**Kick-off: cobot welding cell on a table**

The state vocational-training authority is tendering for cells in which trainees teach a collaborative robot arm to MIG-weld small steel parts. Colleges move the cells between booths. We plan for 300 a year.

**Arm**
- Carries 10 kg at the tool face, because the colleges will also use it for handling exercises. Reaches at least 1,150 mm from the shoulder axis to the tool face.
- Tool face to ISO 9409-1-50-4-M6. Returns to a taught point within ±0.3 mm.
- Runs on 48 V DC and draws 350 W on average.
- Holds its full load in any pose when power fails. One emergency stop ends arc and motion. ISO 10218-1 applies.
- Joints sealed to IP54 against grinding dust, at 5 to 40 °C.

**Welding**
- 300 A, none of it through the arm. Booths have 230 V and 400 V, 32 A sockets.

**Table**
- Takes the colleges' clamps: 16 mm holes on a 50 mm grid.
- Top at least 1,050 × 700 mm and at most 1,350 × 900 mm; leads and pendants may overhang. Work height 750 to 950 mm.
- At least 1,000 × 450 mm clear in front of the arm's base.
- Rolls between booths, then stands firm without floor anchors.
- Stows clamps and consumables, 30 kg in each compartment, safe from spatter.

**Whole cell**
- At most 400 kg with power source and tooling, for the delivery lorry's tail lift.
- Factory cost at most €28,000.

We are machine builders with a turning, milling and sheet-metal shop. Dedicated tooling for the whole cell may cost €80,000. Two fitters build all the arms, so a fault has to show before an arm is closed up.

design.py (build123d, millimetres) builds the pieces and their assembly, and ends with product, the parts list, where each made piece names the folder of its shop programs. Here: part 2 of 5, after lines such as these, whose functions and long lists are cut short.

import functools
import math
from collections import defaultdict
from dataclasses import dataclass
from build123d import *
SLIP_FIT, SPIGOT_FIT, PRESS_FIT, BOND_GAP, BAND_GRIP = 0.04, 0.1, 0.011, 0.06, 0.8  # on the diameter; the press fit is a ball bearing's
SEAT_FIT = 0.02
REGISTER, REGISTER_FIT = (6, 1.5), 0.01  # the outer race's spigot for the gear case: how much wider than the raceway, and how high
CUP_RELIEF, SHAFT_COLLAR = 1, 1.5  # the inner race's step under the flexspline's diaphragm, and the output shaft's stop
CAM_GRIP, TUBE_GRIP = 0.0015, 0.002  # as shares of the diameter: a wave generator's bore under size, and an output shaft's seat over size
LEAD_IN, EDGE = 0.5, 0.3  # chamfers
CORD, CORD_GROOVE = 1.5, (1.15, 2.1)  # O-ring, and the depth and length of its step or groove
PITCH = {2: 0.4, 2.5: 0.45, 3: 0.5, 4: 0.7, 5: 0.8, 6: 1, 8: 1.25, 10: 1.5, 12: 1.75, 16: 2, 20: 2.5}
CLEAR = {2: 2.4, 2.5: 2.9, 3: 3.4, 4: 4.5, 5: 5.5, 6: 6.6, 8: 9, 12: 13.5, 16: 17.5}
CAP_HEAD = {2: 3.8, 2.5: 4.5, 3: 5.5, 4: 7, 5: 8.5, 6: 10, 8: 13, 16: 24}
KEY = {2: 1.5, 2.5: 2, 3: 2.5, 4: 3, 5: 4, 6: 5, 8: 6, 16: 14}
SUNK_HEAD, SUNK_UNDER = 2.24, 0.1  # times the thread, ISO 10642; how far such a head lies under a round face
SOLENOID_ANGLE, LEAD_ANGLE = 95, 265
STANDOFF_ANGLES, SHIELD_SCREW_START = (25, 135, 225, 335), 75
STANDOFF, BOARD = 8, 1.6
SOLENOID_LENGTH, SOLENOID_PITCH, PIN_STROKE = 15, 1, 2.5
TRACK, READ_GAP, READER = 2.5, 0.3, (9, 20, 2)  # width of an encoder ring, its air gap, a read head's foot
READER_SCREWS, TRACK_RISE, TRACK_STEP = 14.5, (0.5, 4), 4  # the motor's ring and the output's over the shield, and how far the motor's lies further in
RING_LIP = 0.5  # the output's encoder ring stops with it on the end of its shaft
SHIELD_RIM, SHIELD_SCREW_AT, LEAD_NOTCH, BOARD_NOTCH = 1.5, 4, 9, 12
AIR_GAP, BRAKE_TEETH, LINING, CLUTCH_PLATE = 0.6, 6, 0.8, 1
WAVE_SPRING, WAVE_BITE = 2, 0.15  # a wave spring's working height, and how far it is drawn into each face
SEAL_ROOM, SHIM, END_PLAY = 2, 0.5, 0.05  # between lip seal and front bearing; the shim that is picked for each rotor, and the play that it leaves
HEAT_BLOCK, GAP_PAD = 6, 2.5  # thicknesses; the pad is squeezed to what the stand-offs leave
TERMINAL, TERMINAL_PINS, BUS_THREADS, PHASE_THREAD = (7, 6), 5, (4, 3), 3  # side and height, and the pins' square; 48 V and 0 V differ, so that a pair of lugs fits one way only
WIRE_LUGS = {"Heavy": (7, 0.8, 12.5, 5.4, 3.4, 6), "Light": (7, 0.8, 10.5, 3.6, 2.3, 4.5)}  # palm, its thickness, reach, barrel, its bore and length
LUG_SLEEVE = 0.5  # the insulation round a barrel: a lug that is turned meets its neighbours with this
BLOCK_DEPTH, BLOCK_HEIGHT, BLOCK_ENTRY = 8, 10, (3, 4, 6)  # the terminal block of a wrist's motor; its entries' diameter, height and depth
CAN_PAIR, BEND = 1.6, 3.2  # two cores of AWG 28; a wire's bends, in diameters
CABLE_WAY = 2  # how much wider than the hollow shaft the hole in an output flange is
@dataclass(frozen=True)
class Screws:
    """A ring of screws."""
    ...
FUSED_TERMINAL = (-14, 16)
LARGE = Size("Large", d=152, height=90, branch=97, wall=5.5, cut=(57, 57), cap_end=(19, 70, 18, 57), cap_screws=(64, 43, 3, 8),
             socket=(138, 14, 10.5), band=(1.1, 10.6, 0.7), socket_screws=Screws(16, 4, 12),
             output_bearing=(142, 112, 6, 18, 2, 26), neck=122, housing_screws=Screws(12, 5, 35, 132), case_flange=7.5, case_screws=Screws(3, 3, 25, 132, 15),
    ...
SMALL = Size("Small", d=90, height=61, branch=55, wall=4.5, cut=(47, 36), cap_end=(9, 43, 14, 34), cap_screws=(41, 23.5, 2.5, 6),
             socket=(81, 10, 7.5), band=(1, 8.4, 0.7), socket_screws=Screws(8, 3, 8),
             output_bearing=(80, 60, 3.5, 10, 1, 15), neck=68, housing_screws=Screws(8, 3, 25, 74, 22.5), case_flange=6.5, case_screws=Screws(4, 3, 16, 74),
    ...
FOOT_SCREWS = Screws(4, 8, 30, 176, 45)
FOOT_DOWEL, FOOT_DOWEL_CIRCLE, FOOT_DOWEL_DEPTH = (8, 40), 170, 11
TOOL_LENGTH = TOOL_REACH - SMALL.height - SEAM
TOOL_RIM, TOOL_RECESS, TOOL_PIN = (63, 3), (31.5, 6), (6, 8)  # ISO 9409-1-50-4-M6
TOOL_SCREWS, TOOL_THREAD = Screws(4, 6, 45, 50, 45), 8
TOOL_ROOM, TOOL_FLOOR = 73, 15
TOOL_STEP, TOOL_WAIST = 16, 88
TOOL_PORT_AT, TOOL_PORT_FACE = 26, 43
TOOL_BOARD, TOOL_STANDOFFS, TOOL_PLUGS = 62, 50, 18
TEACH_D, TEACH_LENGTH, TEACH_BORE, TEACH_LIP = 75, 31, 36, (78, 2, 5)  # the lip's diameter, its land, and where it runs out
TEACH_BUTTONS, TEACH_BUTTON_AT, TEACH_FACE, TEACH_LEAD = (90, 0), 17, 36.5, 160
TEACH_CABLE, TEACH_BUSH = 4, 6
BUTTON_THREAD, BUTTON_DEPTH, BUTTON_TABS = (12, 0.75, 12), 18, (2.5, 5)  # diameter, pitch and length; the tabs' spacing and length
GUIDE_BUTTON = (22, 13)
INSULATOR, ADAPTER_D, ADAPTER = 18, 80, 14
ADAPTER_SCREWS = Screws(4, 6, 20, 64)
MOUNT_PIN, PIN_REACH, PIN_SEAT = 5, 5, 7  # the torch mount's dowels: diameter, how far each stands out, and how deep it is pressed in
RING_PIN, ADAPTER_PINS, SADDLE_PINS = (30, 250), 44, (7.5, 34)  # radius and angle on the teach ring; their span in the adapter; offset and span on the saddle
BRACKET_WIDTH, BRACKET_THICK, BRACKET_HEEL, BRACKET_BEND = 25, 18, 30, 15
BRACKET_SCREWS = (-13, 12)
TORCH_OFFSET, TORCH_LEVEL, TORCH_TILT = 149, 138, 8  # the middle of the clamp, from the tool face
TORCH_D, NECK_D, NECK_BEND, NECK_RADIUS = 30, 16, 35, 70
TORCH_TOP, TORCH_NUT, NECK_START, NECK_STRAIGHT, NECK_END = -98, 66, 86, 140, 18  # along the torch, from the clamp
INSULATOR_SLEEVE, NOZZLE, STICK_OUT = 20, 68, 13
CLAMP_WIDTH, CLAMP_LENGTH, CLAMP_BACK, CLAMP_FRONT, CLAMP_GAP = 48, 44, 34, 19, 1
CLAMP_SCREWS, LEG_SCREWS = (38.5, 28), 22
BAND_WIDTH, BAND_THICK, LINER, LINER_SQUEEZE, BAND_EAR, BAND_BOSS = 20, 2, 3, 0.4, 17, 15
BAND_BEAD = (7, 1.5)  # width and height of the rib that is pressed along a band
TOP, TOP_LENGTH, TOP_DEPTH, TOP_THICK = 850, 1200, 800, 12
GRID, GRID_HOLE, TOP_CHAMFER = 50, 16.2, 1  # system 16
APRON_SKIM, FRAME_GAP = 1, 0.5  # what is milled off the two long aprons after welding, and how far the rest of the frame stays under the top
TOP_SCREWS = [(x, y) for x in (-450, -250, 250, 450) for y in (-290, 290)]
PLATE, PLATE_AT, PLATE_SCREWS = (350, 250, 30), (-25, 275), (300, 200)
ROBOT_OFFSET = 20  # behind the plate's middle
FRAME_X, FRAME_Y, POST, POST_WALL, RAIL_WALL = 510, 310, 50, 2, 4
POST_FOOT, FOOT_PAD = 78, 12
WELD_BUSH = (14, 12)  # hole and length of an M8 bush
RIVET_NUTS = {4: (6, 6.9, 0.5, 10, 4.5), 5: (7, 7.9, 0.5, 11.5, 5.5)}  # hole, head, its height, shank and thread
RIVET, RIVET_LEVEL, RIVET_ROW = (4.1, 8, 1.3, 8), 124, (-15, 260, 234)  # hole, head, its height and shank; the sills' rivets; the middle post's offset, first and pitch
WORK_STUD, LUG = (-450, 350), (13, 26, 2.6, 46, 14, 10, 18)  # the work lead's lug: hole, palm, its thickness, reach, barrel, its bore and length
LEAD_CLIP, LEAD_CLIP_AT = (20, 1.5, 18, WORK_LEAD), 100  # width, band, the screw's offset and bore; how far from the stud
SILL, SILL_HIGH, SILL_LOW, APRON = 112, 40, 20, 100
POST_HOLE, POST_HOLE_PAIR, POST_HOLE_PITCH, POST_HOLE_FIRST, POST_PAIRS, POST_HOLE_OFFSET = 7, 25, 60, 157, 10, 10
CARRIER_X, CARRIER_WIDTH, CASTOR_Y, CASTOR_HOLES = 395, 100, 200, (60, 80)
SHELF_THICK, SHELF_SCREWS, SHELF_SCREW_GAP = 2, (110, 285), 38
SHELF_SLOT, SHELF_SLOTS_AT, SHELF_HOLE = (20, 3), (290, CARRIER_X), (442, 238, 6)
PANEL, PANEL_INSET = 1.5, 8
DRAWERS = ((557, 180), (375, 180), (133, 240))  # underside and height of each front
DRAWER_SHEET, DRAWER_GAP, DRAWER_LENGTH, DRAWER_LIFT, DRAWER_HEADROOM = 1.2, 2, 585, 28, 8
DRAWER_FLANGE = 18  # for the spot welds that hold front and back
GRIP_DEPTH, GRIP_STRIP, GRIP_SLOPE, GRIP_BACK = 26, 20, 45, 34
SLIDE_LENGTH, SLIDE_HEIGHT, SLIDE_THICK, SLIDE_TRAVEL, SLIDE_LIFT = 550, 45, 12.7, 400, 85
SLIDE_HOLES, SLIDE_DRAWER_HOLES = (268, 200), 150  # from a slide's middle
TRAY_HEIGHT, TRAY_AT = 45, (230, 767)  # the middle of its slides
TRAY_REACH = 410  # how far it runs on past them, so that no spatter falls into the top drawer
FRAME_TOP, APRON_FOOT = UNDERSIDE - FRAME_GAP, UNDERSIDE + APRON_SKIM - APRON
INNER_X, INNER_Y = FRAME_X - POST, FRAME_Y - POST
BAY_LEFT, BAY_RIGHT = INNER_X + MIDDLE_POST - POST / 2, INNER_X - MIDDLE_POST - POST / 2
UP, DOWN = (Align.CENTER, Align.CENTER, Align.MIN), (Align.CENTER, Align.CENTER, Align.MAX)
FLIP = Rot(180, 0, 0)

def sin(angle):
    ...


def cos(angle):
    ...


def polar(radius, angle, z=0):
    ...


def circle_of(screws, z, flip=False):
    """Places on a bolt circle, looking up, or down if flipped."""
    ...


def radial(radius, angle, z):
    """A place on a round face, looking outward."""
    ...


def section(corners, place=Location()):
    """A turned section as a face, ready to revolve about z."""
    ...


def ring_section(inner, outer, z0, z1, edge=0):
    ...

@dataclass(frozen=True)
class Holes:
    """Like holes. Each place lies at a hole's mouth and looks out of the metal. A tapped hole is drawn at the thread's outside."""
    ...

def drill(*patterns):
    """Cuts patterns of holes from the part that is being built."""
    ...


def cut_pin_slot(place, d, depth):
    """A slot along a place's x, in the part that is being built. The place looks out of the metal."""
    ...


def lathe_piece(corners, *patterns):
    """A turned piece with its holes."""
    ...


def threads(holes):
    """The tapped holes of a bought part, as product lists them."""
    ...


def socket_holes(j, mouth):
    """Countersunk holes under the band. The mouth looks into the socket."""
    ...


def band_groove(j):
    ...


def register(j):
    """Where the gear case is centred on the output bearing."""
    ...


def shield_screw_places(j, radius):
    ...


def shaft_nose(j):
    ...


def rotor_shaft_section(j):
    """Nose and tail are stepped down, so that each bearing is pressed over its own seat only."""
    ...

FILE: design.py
def rotor_shaft_holes(j):
    s, face = j.brake_screws, j.preload_seat
    patterns = [Holes(circle_of(s, face), s.thread, s.length - CLUTCH_PLATE + 1.5 * PITCH[s.thread], "tap", through=False)]
    if j is LARGE:  # lightening holes
        patterns.append(Holes(circle_of(Screws(6, 0, 0, 51), face), 12, face - j.stack_front - 1.5))
    return patterns


def make_rotor_shaft(j):
    with BuildPart() as shaft:
        revolve(section(rotor_shaft_section(j)), Axis.Z)
        with Locations(*[Rot(0, 0, angle) * Pos(0, j.clutch[0] / 2, j.clutch_seat) for angle in (0, 180)]):  # flats for the pressure ring
            Box(j.collar, j.collar, j.shield_back, align=(Align.CENTER, Align.MIN, Align.MIN), mode=Mode.SUBTRACT)
        drill(*rotor_shaft_holes(j))
    return shaft.part


def shield_section(j):
    spigot, rim, lip, seat = j.motor[0] - SLIP_FIT, j.shield_back - SHIELD_RIM, j.rear_bearing + j.rear[3], j.rear[2] + SEAT_FIT
    return [(j.collar + 2, j.shield_front, EDGE), (spigot, j.shield_front, LEAD_IN), (spigot, rim), (j.sleeve, rim), (j.sleeve, j.shield_back, EDGE),
            (j.rear[2] - 3, j.shield_back, 0.2), (j.rear[2] - 3, lip), (seat, lip), (seat, j.rear_bearing, EDGE), (j.collar + 2, j.rear_bearing)]


def reader_place(j, angle):
    """The middle of a read head's foot; x points away from the ring."""
    return Rot(0, 0, angle) * Pos(j.encoder / 2 + READ_GAP + READER[0] / 2, 0, j.shield_back)


def standoff_places(j, z):
    return [Pos(polar(j.board[2] / 2, angle, z)) for angle in STANDOFF_ANGLES]


def lead_radius(j):
    """The middle of the round end of the notch for the motor's leads."""
    return j.motor[0] / 2 - 1


def heat_block_place(j):
    """Under the board's three half bridges."""
    return Pos(j.terminals[1][0], j.heat_block[0], j.shield_back)


def heat_block_screws(j, z):
    return [Pos(side * j.heat_block[3] / 2, 0, z) for side in (-1, 1)]


def shield_holes(j):
    readers = [reader_place(j, a) * Pos(0, side * READER_SCREWS / 2) for a, *_ in j.readers for side in (-1, 1)]
    deep = 8 - (j.sleeve - j.motor[0]) / 2 + 0.9
    return (Holes(standoff_places(j, j.shield_back), 2.5, j.shield, "tap"), Holes(readers, 2, j.shield, "tap"),
            Holes([Pos(polar(j.brake[3], SOLENOID_ANGLE, j.shield_back))], j.solenoid[1], j.shield, "tap", pitch=SOLENOID_PITCH),
            Holes([heat_block_place(j) * p for p in heat_block_screws(j, 0)], 3, j.shield, "tap"),
            Holes(shield_screw_places(j, j.motor[0] / 2), 3, deep, "tap", through=False))


def make_end_shield(j):
    with BuildPart() as shield:
        revolve(section(shield_section(j)), Axis.Z)
        with BuildSketch(Plane.XY.offset(j.shield_front).rotated((0, 0, LEAD_ANGLE))):
            with Locations((lead_radius(j) + 10, 0)):
                SlotCenterToCenter(20, LEAD_NOTCH)
        extrude(amount=j.shield, mode=Mode.SUBTRACT)
        drill(*shield_holes(j))
    return shield.part


def make_brake_ring(j):
    """Slips between its linings if the pin stops it at speed, which spares the gear."""
    thick, bore, tip = j.brake[:3]
    with BuildPart() as ring:
        with BuildSketch() as star:
            Circle(j.brake[3] - j.solenoid[0] / 2 - 1)
            with PolarLocations(0, BRAKE_TEETH, SOLENOID_ANGLE + 180 / BRAKE_TEETH):
                Rectangle(tip / 2, tip / 10, align=(Align.MIN, Align.CENTER))
            Circle(tip / 2, mode=Mode.INTERSECT)
            fillet(star.vertices(), 1)
            Circle(bore / 2, mode=Mode.SUBTRACT)
        extrude(amount=thick)
    return ring.part


def make_pressure_ring(j):
    """Turns with the rotor shaft's flats, and spreads the spring's force over the front lining."""
    with BuildPart() as ring:
        with BuildSketch():
            Circle(j.brake[1] / 2)
            Rectangle(j.collar, j.clutch[0] + 0.2, mode=Mode.INTERSECT)
        hole = extrude(amount=CLUTCH_PLATE, mode=Mode.PRIVATE)
        Cylinder(j.collar / 2, CLUTCH_PLATE, align=UP)
        add(hole, mode=Mode.SUBTRACT)
    return ring.part


def make_preload_ring(j):
    """Screwed down on the rotor shaft, it backs the rear lining and sets the spring's working height."""
    s = j.brake_screws
    with BuildPart() as ring:
        with BuildSketch():
            Circle(j.collar / 2)
            Circle(j.bearing[1] / 2 + 1.8, mode=Mode.SUBTRACT)
            with Locations(*circle_of(s, 0)):
                Circle(CLEAR[s.thread] / 2, mode=Mode.SUBTRACT)
        extrude(amount=CLUTCH_PLATE)
    return ring.part


def heat_block_holes(j):
    return Holes(heat_block_screws(j, HEAT_BLOCK), CLEAR[3], HEAT_BLOCK, sink=SUNK_HEAD * 3)


def make_heat_block(j):
    """Leads the power stage's heat into the end shield."""
    with BuildPart() as block:
        Box(*j.heat_block[1:3], HEAT_BLOCK, align=UP)
        drill(heat_block_holes(j))
    return block.part


def make_drive_board(j):
    outside, hole, _, (notch, wide), leads, (x, y, boss) = j.board
    with BuildPart() as board:
        with BuildSketch():
            Circle(outside / 2)
            Circle(hole / 2, mode=Mode.SUBTRACT)
            with Locations(Rot(0, 0, SOLENOID_ANGLE) * Pos(notch, 0)):
                SlotOverall(outside, wide, align=(Align.MIN, Align.CENTER), mode=Mode.SUBTRACT)
            with Locations(Rot(0, 0, LEAD_ANGLE) * Pos(leads, 0)):
                RectangleRounded(outside, BOARD_NOTCH, 1.5, align=(Align.MIN, Align.CENTER), mode=Mode.SUBTRACT)
            with Locations((x, y), (x, -y)):
                Circle(boss, mode=Mode.SUBTRACT)
            with Locations(*standoff_places(j, 0)):
                Circle(1.35, mode=Mode.SUBTRACT)
        extrude(amount=BOARD)
    return board.part


def bus_terminals(j):
    """Thread and place of 48 V and of 0 V."""
    x, y = j.terminals[0]
    return [(m, (x, side * y)) for m, side in zip(BUS_THREADS, (1, -1))]


def phase_terminals(j):
    x, y, pitch = j.terminals[1]
    return [(PHASE_THREAD, (x + k * pitch, y)) for k in (-1, 0, 1)]


def drive_terminals(j):
    """48 V and 0 V; on the arm's board also the motor's U, V and W and the fused 48 V. A wrist's motor has a terminal block."""
    return bus_terminals(j) + ([] if j is SMALL else [*phase_terminals(j), (BUS_THREADS[0], FUSED_TERMINAL)])


# ---------------------------------------------------------------- the joint cartridges: bought parts

def pitch_circle(j):
    return j.gear[0] * 2.54


def raceway(j, play):
    """The V that the crossed rollers run in; they are drawn as a ridge of the outer race"""
    _, race, front, width = j.output_bearing[:4]
    middle, half = front + width / 2, 0.25 * width
    return [(race + play, middle - half), (race + play - 2 * half, middle), (race + play, middle + half)]


def make_outer_race(j):
    outside, race, front = j.output_bearing[:3]
    holes = [Holes(circle_of(s, j.race_back), CLEAR[s.thread], j.output_bearing[3]) for s in (j.housing_screws, j.case_screws)]
    rim, spigot, top = outside - SLIP_FIT / 2, register(j) - REGISTER_FIT, j.race_back + REGISTER[1]
    corners = [(race + 0.1, front, LEAD_IN), (rim, front, LEAD_IN), (rim, j.race_back, LEAD_IN), (spigot, j.race_back), (spigot, top, EDGE), (race + 0.1, top, EDGE)]
    return lathe_piece(corners + raceway(j, 0.1)[::-1], *holes)


def inner_race_holes(j):
    front, back = j.output_bearing[4:]
    out, cup = j.output_screws, j.cup_screws
    return (Holes(circle_of(out, front, flip=True), out.thread, out.length - j.flange_floor + 1.5, "tap"),
            Holes(circle_of(cup, back), cup.thread, cup.length - j.gear[6] + 1.5, "tap"))


def make_inner_race(j):
    _, race, _, _, front, back = j.output_bearing
    bore, pilot, boss, collar, stop = j.steady[1], j.gear[5] - SLIP_FIT, j.gear[4], j.steady[1] + SHAFT_COLLAR + 0.2, front + 3 + SHAFT_COLLAR
    corners = [(j.pilot, front, EDGE), (race, front, LEAD_IN), *raceway(j, 0), (race, back - CUP_RELIEF, LEAD_IN), (boss, back - CUP_RELIEF), (boss, back), (pilot, back), (pilot, back + 2, 0.2),
               (bore, back + 2), (bore, stop), (collar, stop), (collar, front + 3), (j.pilot, front + 3)]
    return lathe_piece(corners, *inner_race_holes(j))


def spline_holes(j):
    return Holes(circle_of(j.spline_screws, j.spline_front, flip=True), j.spline_screws.thread, j.gear[2], "tap")


def make_circular_spline(j):
    """The fine teeth are drawn as smooth faces"""
    teeth, pilot, nose = pitch_circle(j) + 0.1, j.gear[7] - REGISTER_FIT, j.spline_front - j.gear[8]
    return lathe_piece([(teeth, nose, LEAD_IN), (pilot, nose, EDGE), (pilot, j.spline_front), (j.gear[1], j.spline_front, LEAD_IN), (j.gear[1], j.spline_back, LEAD_IN), (teeth, j.spline_back, LEAD_IN)],
                       spline_holes(j))


def make_flexspline(j):
    boss, bore, height = j.gear[4:7]
    teeth, low, wall = pitch_circle(j) - 0.3, j.output_bearing[5], 0.6
    cup, inside = teeth - 0.6, teeth - 0.6 - 2 * wall
    corners = [(bore, low, EDGE), (boss, low), (boss, low + 0.5), (cup, low + 0.5, 2), (cup, j.spline_front - 1), (teeth, j.spline_front), (teeth, j.spline_back - 0.3),
               (inside, j.spline_back - 0.3), (inside, low + 0.5 + wall, 1.6), (boss, low + 0.5 + wall), (boss, low + height), (bore, low + height)]
    return lathe_piece(corners, Holes(circle_of(j.cup_screws, low + height), CLEAR[j.cup_screws.thread], height))


def make_wave_generator(j):
    """With a hollow hub. The cam's ellipse, a few tenths, isn't drawn"""
    outside, ball, back = pitch_circle(j) - 2.3, 0.07 * pitch_circle(j), j.spline_back - 0.5
    lip, hub, circle = shaft_nose(j) - 1.5, j.steady[2] + 6, 0.82 * pitch_circle(j)
    front, middle, bore = lip - j.steady[3], (j.spline_front + back) / 2, j.seal[0] * (1 - CAM_GRIP)
    corners = [(j.steady[2] - PRESS_FIT, front, EDGE), (hub, front, LEAD_IN), (hub, j.spline_front), (outside, j.spline_front, LEAD_IN), (outside, back, EDGE),
               (circle + 0.8 * ball, back), (circle + 0.8 * ball, middle), (circle - 0.8 * ball, middle), (circle - 0.8 * ball, back),
               (bore, back, EDGE), (bore, shaft_nose(j)), (j.shaft_bore, shaft_nose(j)), (j.shaft_bore, lip + 0.5), (j.steady[2] - 4, lip + 0.5), (j.steady[2] - 4, lip), (j.steady[2] - PRESS_FIT, lip)]
    with BuildPart() as cam:
        revolve(section(corners), Axis.Z)
        with Locations((0, 0, middle + 0.1 * ball)):
            with PolarLocations(circle / 2, 23):
                Sphere(ball / 2)
    return cam.part


def make_stator_stack(j):
    outside, stack, _, bore, _, _, slots = j.motor
    with BuildPart() as stator:
        revolve(section(ring_section(bore, outside - BOND_GAP, j.stack_front, j.stack_front + stack, EDGE)), Axis.Z)
        with Locations((0, 0, j.stack_front)):
            with PolarLocations(bore / 2, slots):
                Box(1.6, 1.6, stack, align=UP, mode=Mode.SUBTRACT)  # slot openings
    return stator.part


def make_end_windings(j):
    """One crown of coil ends; a stator has one on each face of its stack."""
    outside, stack, length, bore, _, rim, slots = j.motor
    height, radius, depth = (length - stack) / 2, (outside - 2 * rim + bore + 2) / 4, (outside - 2 * rim - bore - 2) / 2
    with BuildPart() as coils:
        revolve(section(ring_section(bore + 2, outside - 2 * rim, 0, 0.4 * height)), Axis.Z)
        with BuildSketch():
            with PolarLocations(radius, slots):
                RectangleRounded(depth - 1, 0.8 * math.pi * (bore + 2) / slots, 2)
        extrude(amount=height)
    return coils.part


def make_magnet_ring(j):
    _, stack, _, bore, inside, _, slots = j.motor
    with BuildPart() as rotor:
        revolve(section(ring_section(inside, bore - 2 * AIR_GAP, j.stack_front, j.stack_front + stack, EDGE)), Axis.Z)
        with Locations((0, 0, j.stack_front)):
            with PolarLocations(bore / 2 - AIR_GAP, slots + 2):
                Box(3, 1, stack, align=UP, mode=Mode.SUBTRACT)  # gaps between the magnets
    return rotor.part


def ball_track(bearing, play):
    """The groove of an inner ring, from one shoulder to the other."""
    _, bore, outside, width = bearing
    land = bore + 0.32 * (outside - bore) + play
    return [(land - 1.2 * deep, share * width) for deep, share in ((0, 0.25), (1, 0.42), (1, 0.58), (0, 0.75))]


def make_inner_ring(bearing):
    track, bore, width = ball_track(bearing, 0), bearing[1], bearing[3]
    return lathe_piece([(bore, 0, EDGE), (track[0][0], 0), *track, (track[0][0], width), (bore, width, EDGE)])


def make_outer_ring(bearing):
    """With the balls and their seals."""
    _, bore, outside, width = bearing
    track = ball_track(bearing, 0.1)
    inside, lip = track[0][0], outside - 0.32 * (outside - bore)
    return lathe_piece([(inside, 0.4), (lip, 0.4), (lip, 0), (outside, 0, EDGE), (outside, width, EDGE), (lip, width), (lip, width - 0.4), (inside, width - 0.4), *track[::-1]])


def make_lip_seal(j):
    shaft, outside, width = j.seal
    return lathe_piece([(outside, 0), (outside, width, EDGE), (shaft + 1, width), (shaft - 0.3, 0.6), (shaft + 1.6, 0.4), (shaft + 2.6, width - 1), (outside - 1.6, width - 1), (outside - 1.6, 0)])


def make_wave_spring(inner, outer, strip, waves):
    """With a gap. Its lower seat is z = 0, and its crests are drawn a little into both seats."""
    rise = WAVE_SPRING + 2 * WAVE_BITE - strip
    edges = [Edge.make_spline([polar(d / 2, a, rise * (1 + sin(waves * a)) / 2 - WAVE_BITE) for a in range(3, 360, 6)]) for d in (inner, outer)]
    with BuildPart() as spring:
        add(Solid.extrude(Face.make_surface_from_curves(*edges), (0, 0, strip)))
    return spring.part


def make_bearing_shim(j):
    """Bears on the outer ring only."""
    return lathe_piece(ring_section(j.seal[1] + 0.5, j.bearing[2] - 0.2, 0, SHIM))


def make_brake_spring(j):
    return make_wave_spring(j.brake[1] + 0.4, j.collar - 0.6, *j.clutch[1:3])


def make_lining(j):
    return lathe_piece(ring_section(j.brake[1], j.collar, 0, LINING))


def make_solenoid(j):
    """Its shoulder is z = 0, and the threaded nose guides the pin. The return spring inside isn't drawn"""
    pin, thread, body = j.solenoid
    guide, room = pin + 0.1, pin + 3.1
    return lathe_piece([(guide, -j.shield), (thread, -j.shield, LEAD_IN), (thread, 0), (body, 0), (body, SOLENOID_LENGTH, LEAD_IN),
                        (0, SOLENOID_LENGTH), (0, 10), (room, 10), (room, 4 - PIN_STROKE), (guide, 4 - PIN_STROKE)])


def make_brake_pin(j):
    """Drawn pulled in, as it is while the arm has power."""
    pin = j.solenoid[0]
    return lathe_piece([(0, -j.shield), (pin, -j.shield, EDGE), (pin, 4), (pin + 3, 4), (pin + 3, 10), (0, 10)])


def make_motor_ring(j):
    """Smaller than the output's ring, whose steel hub screens it."""
    return lathe_piece(ring_section(j.tail + SLIP_FIT, j.encoder - 2 * TRACK_STEP, 0, TRACK))


def make_output_ring(j):
    bore, top = j.steady[1] + SLIP_FIT, TRACK + RING_LIP
    return lathe_piece([(bore, 0, 0.2), (j.encoder, 0, 0.2), (j.encoder, TRACK, 0.2), (bore + 2, TRACK), (bore + 2, top), (j.tube_bore, top), (j.tube_bore, TRACK), (bore, TRACK)])


def make_read_head(rise, nose=0):
    """A foot with two holes, and a sensor block that rises and reaches in to its ring."""
    with BuildPart() as head:
        Box(*READER, align=UP)
        with Locations((-nose / 2, 0)):
            Box(READER[0] + nose, 9, rise + TRACK, align=UP)
        drill(Holes([Pos(0, side * READER_SCREWS / 2, READER[2]) for side in (-1, 1)], CLEAR[2], READER[2]))
    return head.part


def make_gap_pad(j):
    with BuildPart() as pad:
        Box(*j.heat_block[1:3], GAP_PAD)
    return pad.part


def terminal_thread(m):
    return Holes([Pos(0, 0, TERMINAL[1])], m, TERMINAL[1], "tap")


def make_terminal(m):
    """Its four pins, which are soldered through the board, aren't drawn"""
    side, height = TERMINAL
    with BuildPart() as terminal:
        Box(side, side, height, align=UP)
        drill(terminal_thread(m))
    return terminal.part


def make_terminal_block():
    """Three poles, each walled in, that open toward -y. Their clamps and pins aren't drawn"""
    pitch, (entry, level, deep) = SMALL.terminals[1][2], BLOCK_ENTRY
    with BuildPart() as block:
        Box(3 * pitch, BLOCK_DEPTH, BLOCK_HEIGHT, align=UP)
        poles = [Pos(k * pitch, 0) for k in (-1, 0, 1)]
        drill(Holes([p * radial(BLOCK_DEPTH / 2, -90, level) for p in poles], entry, deep), Holes([p * Pos(0, 0, BLOCK_HEIGHT) for p in poles], 0.8 * pitch, 2))
    return block.part


def make_lug_sleeve(kind):
    *_, reach, barrel, _, length = WIRE_LUGS[kind]
    with BuildPart() as sleeve:
        with BuildSketch(Plane.YZ.offset(reach)):
            with Locations((0, barrel / 2)):
                Circle(barrel / 2 + LUG_SLEEVE)
                Circle(barrel / 2, mode=Mode.SUBTRACT)
        extrude(amount=-length)
    return sleeve.part


def lane(d, wire):
    """Where 48 V (0), CAN (1) and 0 V (2) lie side by side."""
    return 1.1 * d * (1 - wire)


def make_wire_grip(j):
    """Sits in the board's hole, whose top is z = 0, and keeps the twist of the bus off its lugs and plug. Its slit isn't drawn"""
    hole, d = j.board[1], j.wires[0]
    holes = [Holes([Pos(0, lane(d, wire), 0.8)], size, BOARD + 1.3) for wire, size in enumerate((d, CAN_PAIR, d))]
    return lathe_piece([(0, -BOARD - 0.5), (hole, -BOARD - 0.5), (hole + 1, -BOARD), (hole, -BOARD), (hole, 0), (hole + 2, 0), (hole + 2, 0.8, EDGE), (0, 0.8)], *holes)


def make_grommet(j):
    """Guards the wires where they leave the output flange."""
    way, low, high = j.steady[1] + CABLE_WAY, j.output_bearing[4] - j.flange_floor, j.output_bearing[4] + 2
    return lathe_piece([(j.tube_bore, low - 1.5, LEAD_IN), (way + 4, low - 1.5, LEAD_IN), (way + 4, low), (way, low), (way, high), (way + 1, high), (way, high + 0.8), (j.tube_bore, high + 0.8)])


def make_o_ring(j):
    with BuildPart() as ring:
        Torus((j.socket[0] - CORD_GROOVE[0]) / 2, CORD / 2)
    return ring.part


def make_race_o_ring(j):
    with BuildPart() as ring:
        Torus((j.output_bearing[0] + CORD_GROOVE[0]) / 2, CORD / 2)
    return ring.part


STANDOFF_THREADS = [{"male": True, "d": 2.5, "pitch": 0.45, "from": [0, 0, 0], "to": [0, 0, -6]}, *threads(Holes([Pos(0, 0, STANDOFF)], 2.5, 6, "tap"))]


def make_standoff():
    with BuildPart() as post:
        with BuildSketch():
            RegularPolygon(2.5, 6, major_radius=False)
        extrude(amount=STANDOFF)
        Cylinder(1.25, 6, align=DOWN)
        drill(Holes([Pos(0, 0, STANDOFF)], 2.5, 6))
    return post.part


# ---------------------------------------------------------------- standard fasteners

def socket_screw(corners, top, key, depth):
    with BuildPart() as screw:
        revolve(section(corners), Axis.Z)
        with BuildSketch(Plane.XY.offset(top)):
            RegularPolygon(key / 2, 6, major_radius=False)
        extrude(amount=-depth, mode=Mode.SUBTRACT)
    return screw.part


def make_cap_screw(m, length):
    return socket_screw([(0, -length), (m, -length, 0.1 * m), (m, 0), (CAP_HEAD[m], 0), (CAP_HEAD[m], m, 0.1 * m), (0, m)], m, KEY[m], 0.55 * m)


def make_sunk_screw(m, length):
    return socket_screw([(0, -length), (m, -length, 0.1 * m), (m, -0.62 * m), (SUNK_HEAD * m, 0), (0, 0)], 0, 0.63 * m, 0.4 * m)


def make_button_screw(m, length):
    head, top = 1.75 * m, 0.55 * m
    return socket_screw([(0, -length), (m, -length, 0.1 * m), (m, 0), (head, 0), (head, 0.15 * top), (0.85 * head, 0.55 * top), (0.5 * head, top), (0, top)], top, 0.63 * m, 0.35 * m)


def make_nut(m, flats, height):
    with BuildPart() as nut:
        with BuildSketch():
            RegularPolygon(flats / 2, 6, major_radius=False)
        extrude(amount=height)
        revolve(section([(m, 0), (flats, 0), (1.3 * flats, 0.09 * flats), (1.3 * flats, height - 0.09 * flats), (flats, height), (m, height)]), Axis.Z, mode=Mode.INTERSECT)
    return nut.part


WELD_BUSH_THREAD = Holes([Location()], 8, WELD_BUSH[1], "tap")


def make_weld_bush():
    return lathe_piece(ring_section(8, WELD_BUSH[0] - 0.2, -WELD_BUSH[1], 0, EDGE))


def rivet_nut_thread(m):
    *_, shank, thread = RIVET_NUTS[m]
    return Holes([Pos(0, 0, thread - shank)], m, thread, "tap")


def make_rivet_nut(m):
    """Drawn as sold, before its neck is folded behind the wall"""
    hole, head, height, shank, thread = RIVET_NUTS[m]
    return lathe_piece([(m, -shank), (hole - 0.1, -shank, EDGE), (hole - 0.1, 0), (head, 0), (head, height), (m + 0.7, height), (m + 0.7, thread - shank), (m, thread - shank)])


def make_rivet():
    """Drawn as sold, without its mandrel"""
    hole, head, height, shank = RIVET
    return lathe_piece([(2, -shank), (hole - 0.1, -shank, EDGE), (hole - 0.1, 0), (head, 0), (0.8 * head, 0.7 * height), (hole, height), (2, height)])


def make_washer(bore, outside, thick):
    return lathe_piece(ring_section(bore, outside, 0, thick))


def make_pin(d, length):
    return lathe_piece(ring_section(0, d, 0, length, LEAD_IN))


def make_rod(m, length):
    return lathe_piece(ring_section(0, m, -length, 0, LEAD_IN))


# ---------------------------------------------------------------- tool flange, teach ring and torch: z points to the work, x to the torch

def tool_flange_section():
    bore, depth, _ = SMALL.socket
    rim, (recess, sunk), floor = TOOL_LENGTH - TOOL_RIM[1], TOOL_RECESS, TOOL_LENGTH - TOOL_FLOOR
    return [(bore, 0, LEAD_IN), (SMALL.d, 0, EDGE), (SMALL.d, TOOL_STEP), (TOOL_WAIST, TOOL_STEP + 1.5), (TOOL_WAIST, rim, 1.5), (TOOL_RIM[0] - 0.02, rim), (TOOL_RIM[0] - 0.02, TOOL_LENGTH, LEAD_IN), (recess, TOOL_LENGTH, LEAD_IN),
            (recess, TOOL_LENGTH - sunk), (0, TOOL_LENGTH - sunk), (0, floor), (TOOL_ROOM, floor), (TOOL_ROOM, depth), (bore, depth)]


TOOL_BOARD_POSTS = circle_of(Screws(3, 2.5, 0, TOOL_STANDOFFS, 90), TOOL_LENGTH - TOOL_FLOOR, flip=True)

def tool_flange_holes():
    ports = [radial(TOOL_PORT_FACE + 1, a, TOOL_PORT_AT) for a in (180, 0)]
    return (Holes(circle_of(TOOL_SCREWS, TOOL_LENGTH), 6, TOOL_THREAD + 2, "tap", through=False),
            Holes([Pos(TOOL_SCREWS.circle / 2, 0, TOOL_LENGTH)], *TOOL_PIN, "ream", through=False),
            Holes(TOOL_BOARD_POSTS, 2.5, 7, "tap", through=False),
            Holes(ports, 12, TOOL_PORT_FACE - TOOL_ROOM / 2 + 2, "tap", bore=(16, 1), pitch=1, above=0.5),
            socket_holes(SMALL, Location()))


def make_tool_flange():
    with BuildPart() as flange:
        revolve(section(tool_flange_section()), Axis.Z)
        revolve(section(band_groove(SMALL)), Axis.Z, mode=Mode.SUBTRACT)
        drill(*tool_flange_holes())
    return flange.part


def make_tool_board():
    with BuildPart() as board:
        with BuildSketch():
            Circle(TOOL_BOARD / 2)
            with PolarLocations(TOOL_BOARD / 2, 2):  # room for the backs of socket and button
                Circle(9, mode=Mode.SUBTRACT)
            with PolarLocations(TOOL_STANDOFFS / 2, 3, -90):
                Circle(1.35, mode=Mode.SUBTRACT)
        extrude(amount=BOARD)
    return board.part


def teach_ring_section():
    pilot, way, (lip, land, run_out) = TOOL_RECESS[0] - SLIP_FIT, 24, TEACH_LIP
    return [(way, -4, EDGE), (pilot, -4, LEAD_IN), (pilot, 0), (lip, 0, LEAD_IN), (lip, land), (TEACH_D, run_out), (TEACH_D, TEACH_LENGTH, LEAD_IN),
            (TEACH_BORE, TEACH_LENGTH, LEAD_IN), (TEACH_BORE, 4), (way, 4)]


TEACH_SLOT = (Pos(TOOL_SCREWS.circle / 2, 0) * FLIP, TOOL_PIN[0] + SLIP_FIT, TOOL_PIN[1])
TEACH_PORTS = [radial(TEACH_FACE + 1, a, TEACH_BUTTON_AT) for a in TEACH_BUTTONS]
TEACH_INLET = radial(TEACH_D / 2, TEACH_LEAD, TEACH_BUTTON_AT)
RING_PIN_PLACE = Rot(0, 0, RING_PIN[1]) * Pos(RING_PIN[0], 0)


def pin_hole(place):
    """Takes the free end of one of the torch mount's dowels"""
    return Holes([place], MOUNT_PIN, PIN_REACH + 0.5, "ream", through=False)


def pin_slot(place):
    """The same for a second dowel, which only clocks the piece"""
    return place, MOUNT_PIN + SLIP_FIT, PIN_REACH + 0.5


def teach_ring_holes():
    wall = TEACH_FACE + 1 - TEACH_BORE / 2
    return (Holes(circle_of(TOOL_SCREWS, TEACH_LENGTH), CLEAR[6], TEACH_LENGTH),
            Holes(TEACH_PORTS, BUTTON_THREAD[0], wall + 2, "tap", bore=(15, 1), pitch=BUTTON_THREAD[1], above=0.5),
            Holes([TEACH_INLET], TEACH_BUSH, wall + 1),
            Holes([RING_PIN_PLACE * Pos(0, 0, TEACH_LENGTH)], MOUNT_PIN, PIN_SEAT, "ream", through=False))


def make_teach_ring():
    with BuildPart() as ring:
        revolve(section(teach_ring_section()), Axis.Z)
        drill(*teach_ring_holes())
        cut_pin_slot(*TEACH_SLOT)
    return ring.part


def insulator_section():
    pilot = TEACH_BORE - 0.1
    return [(0, -3), (pilot, -3, LEAD_IN), (pilot, 0), (ADAPTER_D, 0, 1), (ADAPTER_D, INSULATOR, LEAD_IN), (0, INSULATOR)]


def insulator_holes():
    return (Holes(circle_of(TOOL_SCREWS, INSULATOR), CLEAR[6], INSULATOR, bore=(11, TEACH_LENGTH + INSULATOR + TOOL_THREAD - TOOL_SCREWS.length)),
            Holes(circle_of(ADAPTER_SCREWS, INSULATOR), 6, INSULATOR, "tap"), pin_hole(Pos(ADAPTER_PINS / 2, 0, INSULATOR)))


INSULATOR_SLOTS = (pin_slot(RING_PIN_PLACE * FLIP), pin_slot(Pos(-ADAPTER_PINS / 2, 0, INSULATOR)))


def make_insulator():
    """Keeps the welding current out of the arm: no screw or dowel runs through it from metal to metal."""
    with BuildPart() as insulator:
        revolve(section(insulator_section()), Axis.Z)
        drill(*insulator_holes())
        for slot in INSULATOR_SLOTS:
            cut_pin_slot(*slot)
    return insulator.part


def adapter_section():
    return ring_section(0, ADAPTER_D, 0, ADAPTER, LEAD_IN)


def adapter_holes():
    """Its two dowels stand out of both faces, and locate it on the insulator and the bracket on it."""
    return (Holes(circle_of(ADAPTER_SCREWS, ADAPTER), CLEAR[6], ADAPTER, bore=(11, 7)), Holes([Pos(x, 0, ADAPTER) for x in BRACKET_SCREWS], 8, ADAPTER, "tap"),
            Holes([Pos(side * ADAPTER_PINS / 2, 0, ADAPTER) for side in (-1, 1)], MOUNT_PIN, ADAPTER, "ream"))


def make_adapter():
    return lathe_piece(adapter_section(), *adapter_holes())


BRACKET_LEVEL = TEACH_LENGTH + INSULATOR + ADAPTER
TORCH_PLACE = Pos(TORCH_OFFSET, 0, TORCH_LEVEL) * Rot(0, -TORCH_TILT, 0)  # z along the torch, x away from the arm
LEG_PLACE = Pos(0, 0, -BRACKET_LEVEL) * TORCH_PLACE * Pos(-CLAMP_BACK, 0, 0)  # the bracket's face under the saddle


def bracket_outline():
    def on_leg(x, level):
        """Where the leg's face, moved out by x, crosses a level."""
        p = (LEG_PLACE * Pos(x, 0, 0)).position
        return (p.X + (p.Z - level) * math.tan(math.radians(TORCH_TILT)), level)

    toe = [(p.X, p.Z) for p in ((LEG_PLACE * Pos(x, 0, CLAMP_LENGTH / 2)).position for x in (0, -BRACKET_THICK))]
    with BuildSketch() as side:
        Polygon((-BRACKET_HEEL, 0), on_leg(0, 0), *toe, on_leg(-BRACKET_THICK, BRACKET_THICK), (-BRACKET_HEEL, BRACKET_THICK), align=None)
        chamfer(side.vertices().sort_by(Axis.X)[-1], 14)
        fillet(side.vertices().sort_by_distance((*on_leg(-BRACKET_THICK, BRACKET_THICK), 0))[0], BRACKET_BEND)
    return side.face()


def bracket_holes():
    leg = [LEG_PLACE * radial(0, 0, side * LEG_SCREWS / 2) for side in (-1, 1)]
    return Holes([Pos(x, 0, 0) * FLIP for x in BRACKET_SCREWS], CLEAR[8], BRACKET_THICK), Holes(leg, CLEAR[8], BRACKET_THICK)


def saddle_pin_places(x, angle):
    return [Pos(x, SADDLE_PINS[0], 0) * radial(0, angle, side * SADDLE_PINS[1] / 2) for side in (1, -1)]


BRACKET_PINS = ([Pos(side * ADAPTER_PINS / 2, 0) * FLIP for side in (1, -1)], [LEG_PLACE * p for p in saddle_pin_places(0, 0)])  # a hole and a slot in each face


def make_torch_bracket():
    with BuildPart() as bracket:
        extrude(Plane.XZ * bracket_outline(), amount=BRACKET_WIDTH / 2, both=True)
        drill(*bracket_holes())
        for hole, slot in BRACKET_PINS:
            drill(pin_hole(hole))
            cut_pin_slot(*pin_slot(slot))
    return bracket.part


def clamp_outline(side):
    """Half of the torch clamp: the saddle (-1) or its cap (1)."""
    far = CLAMP_FRONT if side > 0 else -CLAMP_BACK
    with BuildSketch() as half:
        with Locations(((side * CLAMP_GAP / 2 + far) / 2, 0)):
            Rectangle(abs(far) - CLAMP_GAP / 2, CLAMP_WIDTH)
        chamfer(half.vertices().group_by(Axis.X)[-1 if side > 0 else 0], 3 if side > 0 else (CLAMP_WIDTH - BRACKET_WIDTH) / 2)
        Circle(TORCH_D / 2, mode=Mode.SUBTRACT)
    return half.face()


def clamp_screw_places(x):
    return [Pos(x, sy * CLAMP_SCREWS[0] / 2, 0) * radial(0, 0, sz * CLAMP_SCREWS[1] / 2) for sy in (-1, 1) for sz in (-1, 1)]


TORCH_KEY = Pos(-TORCH_D / 2, 0) * radial(0, 0, 0)  # a dowel in the saddle's bed, which sets the way that the neck points


def clamp_holes(side):
    """By the face that they are drilled from."""
    if side > 0:
        return [[Holes(clamp_screw_places(CLAMP_FRONT), CLEAR[4], CLAMP_FRONT, bore=(7.5, 8))]]
    back = [radial(CLAMP_BACK, 180, z * LEG_SCREWS / 2) for z in (-1, 1)]
    return [[Holes(clamp_screw_places(-CLAMP_GAP / 2), 4, 10, "tap", through=False), Holes([TORCH_KEY], MOUNT_PIN, PIN_SEAT, "ream", through=False, above=0.5)],
            [Holes(back, 8, 14, "tap", through=False), Holes(saddle_pin_places(-CLAMP_BACK, 180), MOUNT_PIN, PIN_SEAT, "ream", through=False)]]


def make_clamp_half(side):
    with BuildPart() as half:
        extrude(clamp_outline(side), amount=CLAMP_LENGTH / 2, both=True)
        for face in clamp_holes(side):
            drill(*face)
    return half.part


NOZZLE_PLACE = Pos(-NECK_RADIUS, 0, NECK_STRAIGHT) * Rot(0, -NECK_BEND, 0) * Pos(NECK_RADIUS, 0, NECK_END)


def make_torch_body():
    corners = [(0, TORCH_TOP), (40, TORCH_TOP, 2), (40, TORCH_TOP + 32, 2), (25, TORCH_TOP + 34), (25, -42), (TORCH_D + 2, -40), (TORCH_D + 2, -37), (TORCH_D, -35),
               (TORCH_D, CLAMP_LENGTH / 2 + 0.5), (35, CLAMP_LENGTH / 2 + 0.5), (35, 31), (43, 33), (43, 58), (38, TORCH_NUT), (0, TORCH_NUT)]
    with BuildPart() as body:
        revolve(section(corners), Axis.Z)
        with Locations((0, 0, 38)):
            with PolarLocations(24, 8):  # flutes of the neck's nut
                Cylinder(4.5, TORCH_NUT - 38, align=UP, mode=Mode.SUBTRACT)
        cut_pin_slot(*pin_slot(TORCH_KEY * FLIP))  # its keyway
    return body.part


def make_torch_neck():
    with BuildPart() as neck:
        revolve(section([(0, TORCH_NUT), (31, TORCH_NUT), (31, TORCH_NUT + 5), (27, TORCH_NUT + 7), (27, TORCH_NUT + 11), (19, NECK_START), (NECK_D, NECK_START), (NECK_D, NECK_STRAIGHT), (0, NECK_STRAIGHT)]), Axis.Z)
        with BuildSketch(Plane.XY.offset(NECK_STRAIGHT)):
            Circle(NECK_D / 2)
        revolve(axis=Axis((-NECK_RADIUS, 0, NECK_STRAIGHT), (0, -1, 0)), revolution_arc=NECK_BEND)
        with Locations(NOZZLE_PLACE):
            Cylinder(NECK_D / 2, NECK_END, align=DOWN)
    return neck.part


def make_tip_adapter():
    return lathe_piece([(0, 0), (19, 0), (23, 3), (23, 7), (22, 7), (22, 8), (23, 8), (23, INSULATOR_SLEEVE), (13, INSULATOR_SLEEVE), (13, INSULATOR_SLEEVE + NOZZLE - 32), (0, INSULATOR_SLEEVE + NOZZLE - 32)])


def make_nozzle():
    top, end = INSULATOR_SLEEVE, INSULATOR_SLEEVE + NOZZLE
    return lathe_piece([(13, top), (27, top, 1), (27, top + 27, 1), (23, top + 27), (23, end - 22), (18, end), (16, end), (20, end - 22), (20, top + 12), (13, top + 12)])


def make_contact_tip():
    """With the wire's stick-out."""
    end = INSULATOR_SLEEVE + NOZZLE - 2
    return lathe_piece([(0, end - 30), (10, end - 30), (10, end - 8), (6, end), (1.2, end), (1.2, end + STICK_OUT), (0, end + STICK_OUT)])


def thread_of(d, pitch, length, top=0, male=True):
    return [{"male": male, "d": d, "pitch": pitch, "from": [0, 0, top], "to": [0, 0, top - length]}]


def make_push_button():
    """With tabs for 24 V, the signal and its lamp's 0 V."""
    (d, _, length), (apart, tab) = BUTTON_THREAD, BUTTON_TABS
    with BuildPart() as button:
        revolve(section([(0, -BUTTON_DEPTH), (10, -BUTTON_DEPTH), (10, -length), (d, -length), (d, 0), (14, 0), (14, 1.5, 0.6), (9.5, 1.5), (9.5, 1), (9, 1), (9, 1.8, 0.3), (0, 1.8)]), Axis.Z)
        with Locations((0, 0, -BUTTON_DEPTH)):
            with GridLocations(apart, 0, 3, 1):
                Box(0.5, 2, tab, align=DOWN)
    return button.part


def make_guide_button():
    """While it is held, the arm can be led by hand."""
    with BuildPart() as button:
        revolve(section([(0, -12), (12, -12), (12, 0), (14, 0), (14, 1), (0, 1)]), Axis.Z)
        with BuildSketch(Plane.XY.offset(1)):
            SlotOverall(*GUIDE_BUTTON, rotation=90)
        extrude(amount=1.5, taper=30)
    return button.part


def make_cable_bush():
    return lathe_piece([(TEACH_CABLE, -8), (TEACH_BUSH + 0.3, -8, EDGE), (TEACH_BUSH + 0.3, 0), (9, 0), (7, 2.5), (TEACH_CABLE, 2.5)])


def make_tool_socket():
    return lathe_piece([(0, -12), (12, -12), (12, 0), (15, 0), (15, 9, LEAD_IN), (12, 9), (12, 2), (0, 2)])


def make_tool_plug():
    with BuildPart() as plug:
        revolve(section([(0, 3), (12, 3), (12, 9), (14, 9), (14, 18, 1), (10, 18), (10, 30, 2), (0, 30)]), Axis.Z)
        with Locations(Pos(0, 0, 25) * Rot(0, 90, 0)):
            Cone(4.5, 3, 14, align=UP)
    return plug.part


def make_foot_socket():
    return lathe_piece([(0, -14), (20, -14), (20, 0), (26, 0), (26, 4, LEAD_IN), (23, 4), (23, 16), (0, 16)])


def make_foot_plug():
    return lathe_piece([(0, 16), (23, 16), (23, 6), (28, 6, 1), (28, 34, 1), (24, 34), (24, 50), (14, 62), (0, 62)])


def make_pipe_clamp(d):
    """Two steel half bands, their ears and screws, and the boss for a rod on +x; drawn shut as one piece"""
    inside = d / 2 + LINER
    with BuildPart() as clamp:
        Cylinder(inside + BAND_THICK, BAND_WIDTH - 4)
        with BuildSketch(Plane.XZ):
            with Locations((inside + BAND_THICK, 0)):
                Ellipse(BAND_BEAD[1], BAND_BEAD[0] / 2)
        revolve(axis=Axis.Z)
        with Locations((0, inside + BAND_EAR / 2), (0, -inside - BAND_EAR / 2)):
            Box(9, BAND_EAR, BAND_WIDTH - 4)
        with Locations(*[Pos(-4.5, side * (inside + BAND_EAR - 6.5), 0) * Rot(0, 90, 0) for side in (-1, 1)]):
            Cylinder(3, 20, align=UP)
            Cylinder(5.5, 4, align=DOWN)
            with Locations((0, 0, -4), Pos(0, 0, -4) * Rot(0, 0, 90)):
                Box(6, 1.2, 2, align=UP, mode=Mode.SUBTRACT)  # cross recess
        with BuildSketch(Plane.YZ.offset(inside)):
            RegularPolygon(6.5, 6, major_radius=False)
        extrude(amount=BAND_THICK + BAND_BOSS)
        Cylinder(inside, BAND_WIDTH, mode=Mode.SUBTRACT)
        drill(pipe_clamp_thread(d))
    return clamp.part


def boss_top(d):
    return d / 2 + LINER + BAND_THICK + BAND_BOSS


def pipe_clamp_thread(d):
    return Holes([radial(boss_top(d), 0, 0)], 8, BAND_BOSS - 1, "tap")


def make_clamp_liner(d):
    bore, outside, half = d - 2 * LINER_SQUEEZE, d + 2 * LINER, BAND_WIDTH / 2
    return lathe_piece([(bore, -half), (outside + 3, -half), (outside + 3, 2 - half), (outside, 2 - half), (outside, half - 2), (outside + 3, half - 2), (outside + 3, half), (bore, half)])


# ---------------------------------------------------------------- the bench: made pieces

def grid_places():
    columns, rows = TOP_LENGTH // GRID, TOP_DEPTH // GRID
    return [((i - (columns - 1) / 2) * GRID, (k - (rows - 1) / 2) * GRID) for i in range(columns) for k in range(rows)]


CLIP_SCREW = (WORK_STUD[0] - LEAD_CLIP_AT, WORK_STUD[1] + LEAD_CLIP[2])


def top_screw_holes():
    return [Holes([Pos(x, y, TOP_THICK) for x, y in places], CLEAR[m], TOP_THICK, sink=SUNK_HEAD * m) for m, places in ((8, [*TOP_SCREWS, CLIP_SCREW]), (12, [WORK_STUD]))]


def grid_holes():
    return Holes([Pos(x, y, TOP_THICK) for x, y in grid_places()], GRID_HOLE, TOP_THICK, sink=GRID_HOLE + 2 * TOP_CHAMFER)


def top_outline():
    with BuildSketch() as plan:
        RectangleRounded(TOP_LENGTH, TOP_DEPTH, 3)
    return plan.face()


def make_bench_top():
    """Milled on both faces: the datum for robot and work, and bright under the work lead's lug."""
    with BuildPart() as top:
        Box(TOP_LENGTH, TOP_DEPTH, TOP_THICK, align=UP)
        chamfer(top.edges().group_by(Axis.Z)[-1], TOP_CHAMFER)
        extrude(top_outline(), amount=TOP_THICK, mode=Mode.INTERSECT)
        drill(grid_holes(), *top_screw_holes())
    return top.part


def plate_holes():
    thick, robot = PLATE[2], Pos(0, ROBOT_OFFSET, 0)
    return (Holes([Pos(sx * PLATE_SCREWS[0] / 2, sy * PLATE_SCREWS[1] / 2, thick) for sx in (-1, 1) for sy in (-1, 1)], CLEAR[16], thick),
            Holes([robot * p for p in circle_of(FOOT_SCREWS, thick)], 8, 19, "tap", through=False),
            Holes([robot * p for p in circle_of(Screws(2, 8, 0, FOOT_DOWEL_CIRCLE), thick)], FOOT_DOWEL[0], thick, "ream"))


def make_mounting_plate():
    with BuildPart() as plate:
        Box(*PLATE, align=UP)
        drill(*plate_holes())
    return plate.part


@dataclass(frozen=True)
class Bar:
    """A length of steel box section along z, with its holes, and what is milled off its side toward +y."""
    w: float
    h: float
    wall: float
    z0: float
    z1: float
    holes: tuple = ()
    skim: float = 0


def post_pair(k):
    return [Pos(POST_HOLE_OFFSET, 0, 0) * radial(POST / 2, -90, POST_HOLE_FIRST + k * POST_HOLE_PITCH + z) for z in (0, POST_HOLE_PAIR)]


def rivet_holes(*places):
    """Through the front and the back of a post."""
    return Holes([Pos(x, 0, 0) * radial(POST / 2, -90, z) for x, z in places], RIVET[0], POST)


def post_holes(*rivets):
    """A row for hooks and shelves through front and back, and holes in the inner side for the rivet nuts of the drawers' slides."""
    slides = [Pos(0, side * (FRAME_Y - POST / 2 - SLIDE_HOLES[0]), 0) * radial(POST / 2, 0, level + SLIDE_LIFT) for level, _ in DRAWERS for side in (-1, 1)]
    return Holes([p for k in range(POST_PAIRS) for p in post_pair(k)], POST_HOLE, POST), Holes(slides, RIVET_NUTS[4][0], POST_WALL), rivet_holes((0, RIVET_LEVEL), *rivets)


def bush_holes(angle, half, places):
    """For threaded bushes, in the wall of a rail that looks toward that angle, at places across and along it."""
    return Holes([Rot(0, 0, angle) * Pos(0, across, 0) * radial(half, 0, along) for across, along in places], WELD_BUSH[0], RAIL_WALL)


def frame_bars():
    """A rail lies along its z, with its y upward."""
    top = bush_holes(90, APRON / 2, [(y - FRAME_Y + POST / 2, x) for x, y in TOP_SCREWS if y > 0])
    tray = Holes([Pos(0, TRAY_AT[1] - APRON_FOOT - APRON / 2, 0) * radial(POST / 2, 0, end * (TRAY_AT[0] + side * SLIDE_HOLES[1])) for end in (-1, 1) for side in (-1, 1)], 4, RAIL_WALL, "tap")
    pair = (-SHELF_SCREW_GAP / 2, SHELF_SCREW_GAP / 2)
    shelf = bush_holes(90, SILL_HIGH / 2, [(0, CARRIER_X + x - INNER_X + BAY_RIGHT / 2) for x in pair])
    sill_rivet = Holes([Pos(0, RIVET_LEVEL - SILL - SILL_HIGH / 2) * radial(POST / 2, 0, 0)], RIVET[0], POST)
    deck = bush_holes(90, SILL_HIGH / 2, [(x, side * SHELF_SCREWS[0]) for x in pair for side in (-1, 1)])
    castors = [(sx * CASTOR_HOLES[0] / 2, end * CASTOR_Y + sy * CASTOR_HOLES[1] / 2) for end in (-1, 1) for sx in (-1, 1) for sy in (-1, 1)]
    return {"Corner post": Bar(POST, POST, POST_WALL, POST_FOOT + FOOT_PAD, FRAME_TOP, post_holes()),
            "Middle post": Bar(POST, POST, POST_WALL, SILL, APRON_FOOT, post_holes(*[(RIVET_ROW[0], RIVET_ROW[1] + k * RIVET_ROW[2]) for k in range(3)])),
            "Long apron": Bar(POST, APRON, RAIL_WALL, -INNER_X, INNER_X, (top, tray), APRON_SKIM),
            "End apron": Bar(POST, APRON, RAIL_WALL, -INNER_Y, INNER_Y),
            "Cross rail": Bar(POST, SILL_HIGH, POST_WALL, -INNER_Y, INNER_Y),
            "Drawer sill": Bar(POST, SILL_LOW, POST_WALL, -BAY_LEFT / 2, BAY_LEFT / 2),
            "Shelf sill": Bar(POST, SILL_HIGH, RAIL_WALL, -BAY_RIGHT / 2, BAY_RIGHT / 2, (shelf, sill_rivet)),
            "Castor carrier": Bar(CARRIER_WIDTH, SILL_HIGH, RAIL_WALL, -INNER_Y, INNER_Y, (deck, bush_holes(-90, SILL_HIGH / 2, castors))),
            "Low castor carrier": Bar(CARRIER_WIDTH, SILL_LOW, RAIL_WALL, -INNER_Y, INNER_Y, (bush_holes(-90, SILL_LOW / 2, castors),))}


def make_frame_bar(name):
    bar = frame_bars()[name]
    with BuildPart() as tube:
        with BuildSketch(Plane.XY.offset(bar.z0)):
            RectangleRounded(bar.w, bar.h, 2 * bar.wall)
            RectangleRounded(bar.w - 2 * bar.wall, bar.h - 2 * bar.wall, bar.wall, mode=Mode.SUBTRACT)
        extrude(amount=bar.z1 - bar.z0)
        if bar.skim:
            split(bisect_by=Plane.ZX.offset(bar.h / 2 - bar.skim), keep=Keep.BOTTOM)
        drill(*bar.holes)
    return tube.part


def foot_pad_holes():
    return Holes([Pos(0, 0, FOOT_PAD)], 12, FOOT_PAD, "tap")


def make_foot_pad():
    with BuildPart() as pad:
        with BuildSketch():
            RectangleRounded(POST, POST, 2 * POST_WALL)
        extrude(amount=FOOT_PAD)
        drill(foot_pad_holes())
    return pad.part


SIDE_PANEL = (2 * INNER_Y, FRAME_TOP - APRON - SILL - SILL_HIGH)
BACK_PANEL = (BAY_LEFT, APRON_FOOT - SILL - SILL_LOW)
SHELF_X = INNER_X - BAY_RIGHT / 2


def make_panel(width, height):
    with BuildPart() as panel:
        Box(width, height, PANEL, align=UP)
    return panel.part


def shelf_screw_places():
    return [(CARRIER_X - SHELF_X + sx * SHELF_SCREW_GAP / 2, sy * y) for sx in (-1, 1) for sy in (-1, 1) for y in SHELF_SCREWS]


def make_shelf():
    with BuildPart() as shelf:
        with BuildSketch():
            RectangleRounded(BAY_RIGHT - 2, 2 * FRAME_Y, 5)
            with Locations(*shelf_screw_places()):
                Circle(CLEAR[8] / 2, mode=Mode.SUBTRACT)
            with Locations(*[(x - SHELF_X, side * SHELF_SCREWS[1]) for x in SHELF_SLOTS_AT for side in (-1, 1)]):
                SlotOverall(*SHELF_SLOT, rotation=90, mode=Mode.SUBTRACT)
            with Locations(*[(SHELF_HOLE[0] - SHELF_X, side * SHELF_HOLE[1]) for side in (-1, 1)]):
                Circle(SHELF_HOLE[2] / 2, mode=Mode.SUBTRACT)
        extrude(amount=SHELF_THICK)
    return shelf.part


def bent_profile(points):
    """The section of a drawer's sheet from the corners of its centre line; the inside radius is one thickness."""
    with BuildSketch() as profile:
        with BuildLine():
            FilletPolyline(*points, radius=1.5 * DRAWER_SHEET)
        trace(line_width=DRAWER_SHEET)
    return profile.sketch


def drawer_front_line(height):
    """Depth and height of its corners: a return at the foot, the face, the slope into the grip, its back and its strip."""
    half, back = DRAWER_SHEET / 2, GRIP_DEPTH + DRAWER_SHEET / 2
    knee = height - GRIP_BACK - GRIP_DEPTH * cos(GRIP_SLOPE) / sin(GRIP_SLOPE)
    return [(GRIP_DEPTH, half), (half, half), (half, knee), (back, height - GRIP_BACK), (back, height - half), (half, height - half), (half, height - GRIP_STRIP)]


DRAWER_FRONT = BAY_LEFT - 2 * DRAWER_GAP


def make_drawer_front(height):
    with BuildPart() as front:
        extrude(Plane.YZ * bent_profile(drawer_front_line(height)), amount=DRAWER_FRONT / 2, both=True)
    return front.part


def drawer_box(height):
    """Length, width and height of a pan, and where the middle of its slides lies along it and over its floor."""
    return DRAWER_LENGTH, BAY_LEFT - 2 * (SLIDE_THICK + RIVET_NUTS[4][2]), height - DRAWER_LIFT - DRAWER_HEADROOM, DRAWER_LENGTH / 2 - FRAME_Y + DRAWER_SHEET, SLIDE_LIFT - DRAWER_LIFT


TRAY = (SLIDE_LENGTH + TRAY_REACH, 2 * INNER_Y - 2 * SLIDE_THICK, TRAY_HEIGHT, TRAY_REACH / 2, TRAY_HEIGHT / 2)


def pan_holes(width, along, level):
    return Holes([Pos(along + side * SLIDE_DRAWER_HOLES, 0, 0) * radial(width / 2, 90, level) for side in (-1, 1)], CLEAR[4], width)


def drawer_flanges(height):
    """Where the side walls turn in, as x, foot and top: behind the front's face, behind its grip, and for the back."""
    length, _, wall, _, _ = drawer_box(height)
    grip = height - DRAWER_LIFT - GRIP_BACK
    return [(length / 2, DRAWER_FLANGE + 1, grip - GRIP_DEPTH - 2), (length / 2 - GRIP_DEPTH, grip + 1, wall), (-length / 2, DRAWER_FLANGE + 1, wall)]


def grip_notch(height):
    """What a side wall leaves free for the grip, as x and height."""
    (face, _, knee), (back, foot, top), _ = drawer_flanges(height)
    return [(x - 2 * DRAWER_SHEET, z) for x, z in ((face, knee), (face, top), (back, top), (back, foot - 3))]


def make_drawer_box(height):
    """A floor and two side walls, all with flanges at both ends, so that the pull on the grip goes straight along the walls to the slides. It pulls out toward +x"""
    length, width, wall, along, level = drawer_box(height)
    half, corner = DRAWER_SHEET / 2, 2 * DRAWER_SHEET
    side, end = width / 2 - half, length / 2 - half
    with BuildPart() as box:
        extrude(Plane.YZ * bent_profile([(-side, wall), (-side, half), (side, half), (side, wall)]), amount=length / 2 - corner, both=True)
        with BuildSketch(Plane.XZ):
            Polygon(*grip_notch(height), align=None)
        extrude(amount=width, both=True, mode=Mode.SUBTRACT)
        extrude(Plane.XZ * bent_profile([(-end, DRAWER_FLANGE), (-end, half), (end, half), (end, DRAWER_FLANGE)]), amount=width / 2 - corner - DRAWER_SHEET, both=True)
        for face, foot, top in drawer_flanges(height):
            x, root = face - math.copysign(half, face), face - math.copysign(2 * corner, face)
            for y in (-1, 1):
                extrude(Plane.XY.offset(foot) * bent_profile([(root, y * side), (x, y * side), (x, y * (width / 2 - DRAWER_FLANGE))]), amount=top - foot, dir=(0, 0, 1))
        drill(pan_holes(width, along, level))
    return box.part


def make_drawer_back(height):
    with BuildPart() as back:
        Box(*drawer_box(height)[1:3], DRAWER_SHEET, align=UP)
    return back.part


def make_pan(length, width, height, along, level):
    """The tray: a floor and four walls bent up from it. It pulls out toward +x."""
    half, corner = DRAWER_SHEET / 2, 2 * DRAWER_SHEET
    with BuildPart() as pan:
        for plane, span, run in ((Plane.YZ, width, length), (Plane.XZ, length, width)):
            wall = span / 2 - half
            extrude(plane * bent_profile([(-wall, height), (-wall, half), (wall, half), (wall, height)]), amount=run / 2 - corner - DRAWER_SHEET, both=True)
        drill(pan_holes(width, along, level))
    return pan.part


# ---------------------------------------------------------------- the bench: bought fittings

SLIDE_THREADS = Holes([Pos(side * SLIDE_DRAWER_HOLES, 0, SLIDE_THICK) for side in (-1, 1)], 4, 6, "tap")


def slide_screw_places(z):
    return [Pos(side * x, 0, z) for x in SLIDE_HOLES for side in (-1, 1)]


def make_cabinet_rail():
    """Its back is z = 0, and it pulls out toward +x. The rows of balls are drawn as bars"""
    with BuildPart() as rail:
        with BuildSketch(Plane.YZ):
            Rectangle(SLIDE_HEIGHT, SLIDE_THICK - 1, align=(Align.CENTER, Align.MIN))
            with Locations((0, 1.2)):
                Rectangle(SLIDE_HEIGHT - 12, SLIDE_THICK, align=(Align.CENTER, Align.MIN), mode=Mode.SUBTRACT)
            with Locations((SLIDE_HEIGHT / 2 - 6, 9.5), (6 - SLIDE_HEIGHT / 2, 9.5)):
                Circle(2)
        extrude(amount=SLIDE_LENGTH / 2, both=True)
        with Locations(*[(x - SLIDE_LENGTH / 2, 10, 0) for x in (1, 13 + SLIDE_TRAVEL)]):
            Box(2, 6, 6, align=UP)  # end stops
        drill(Holes(slide_screw_places(1.2), CLEAR[4], 1.2))
    return rail.part
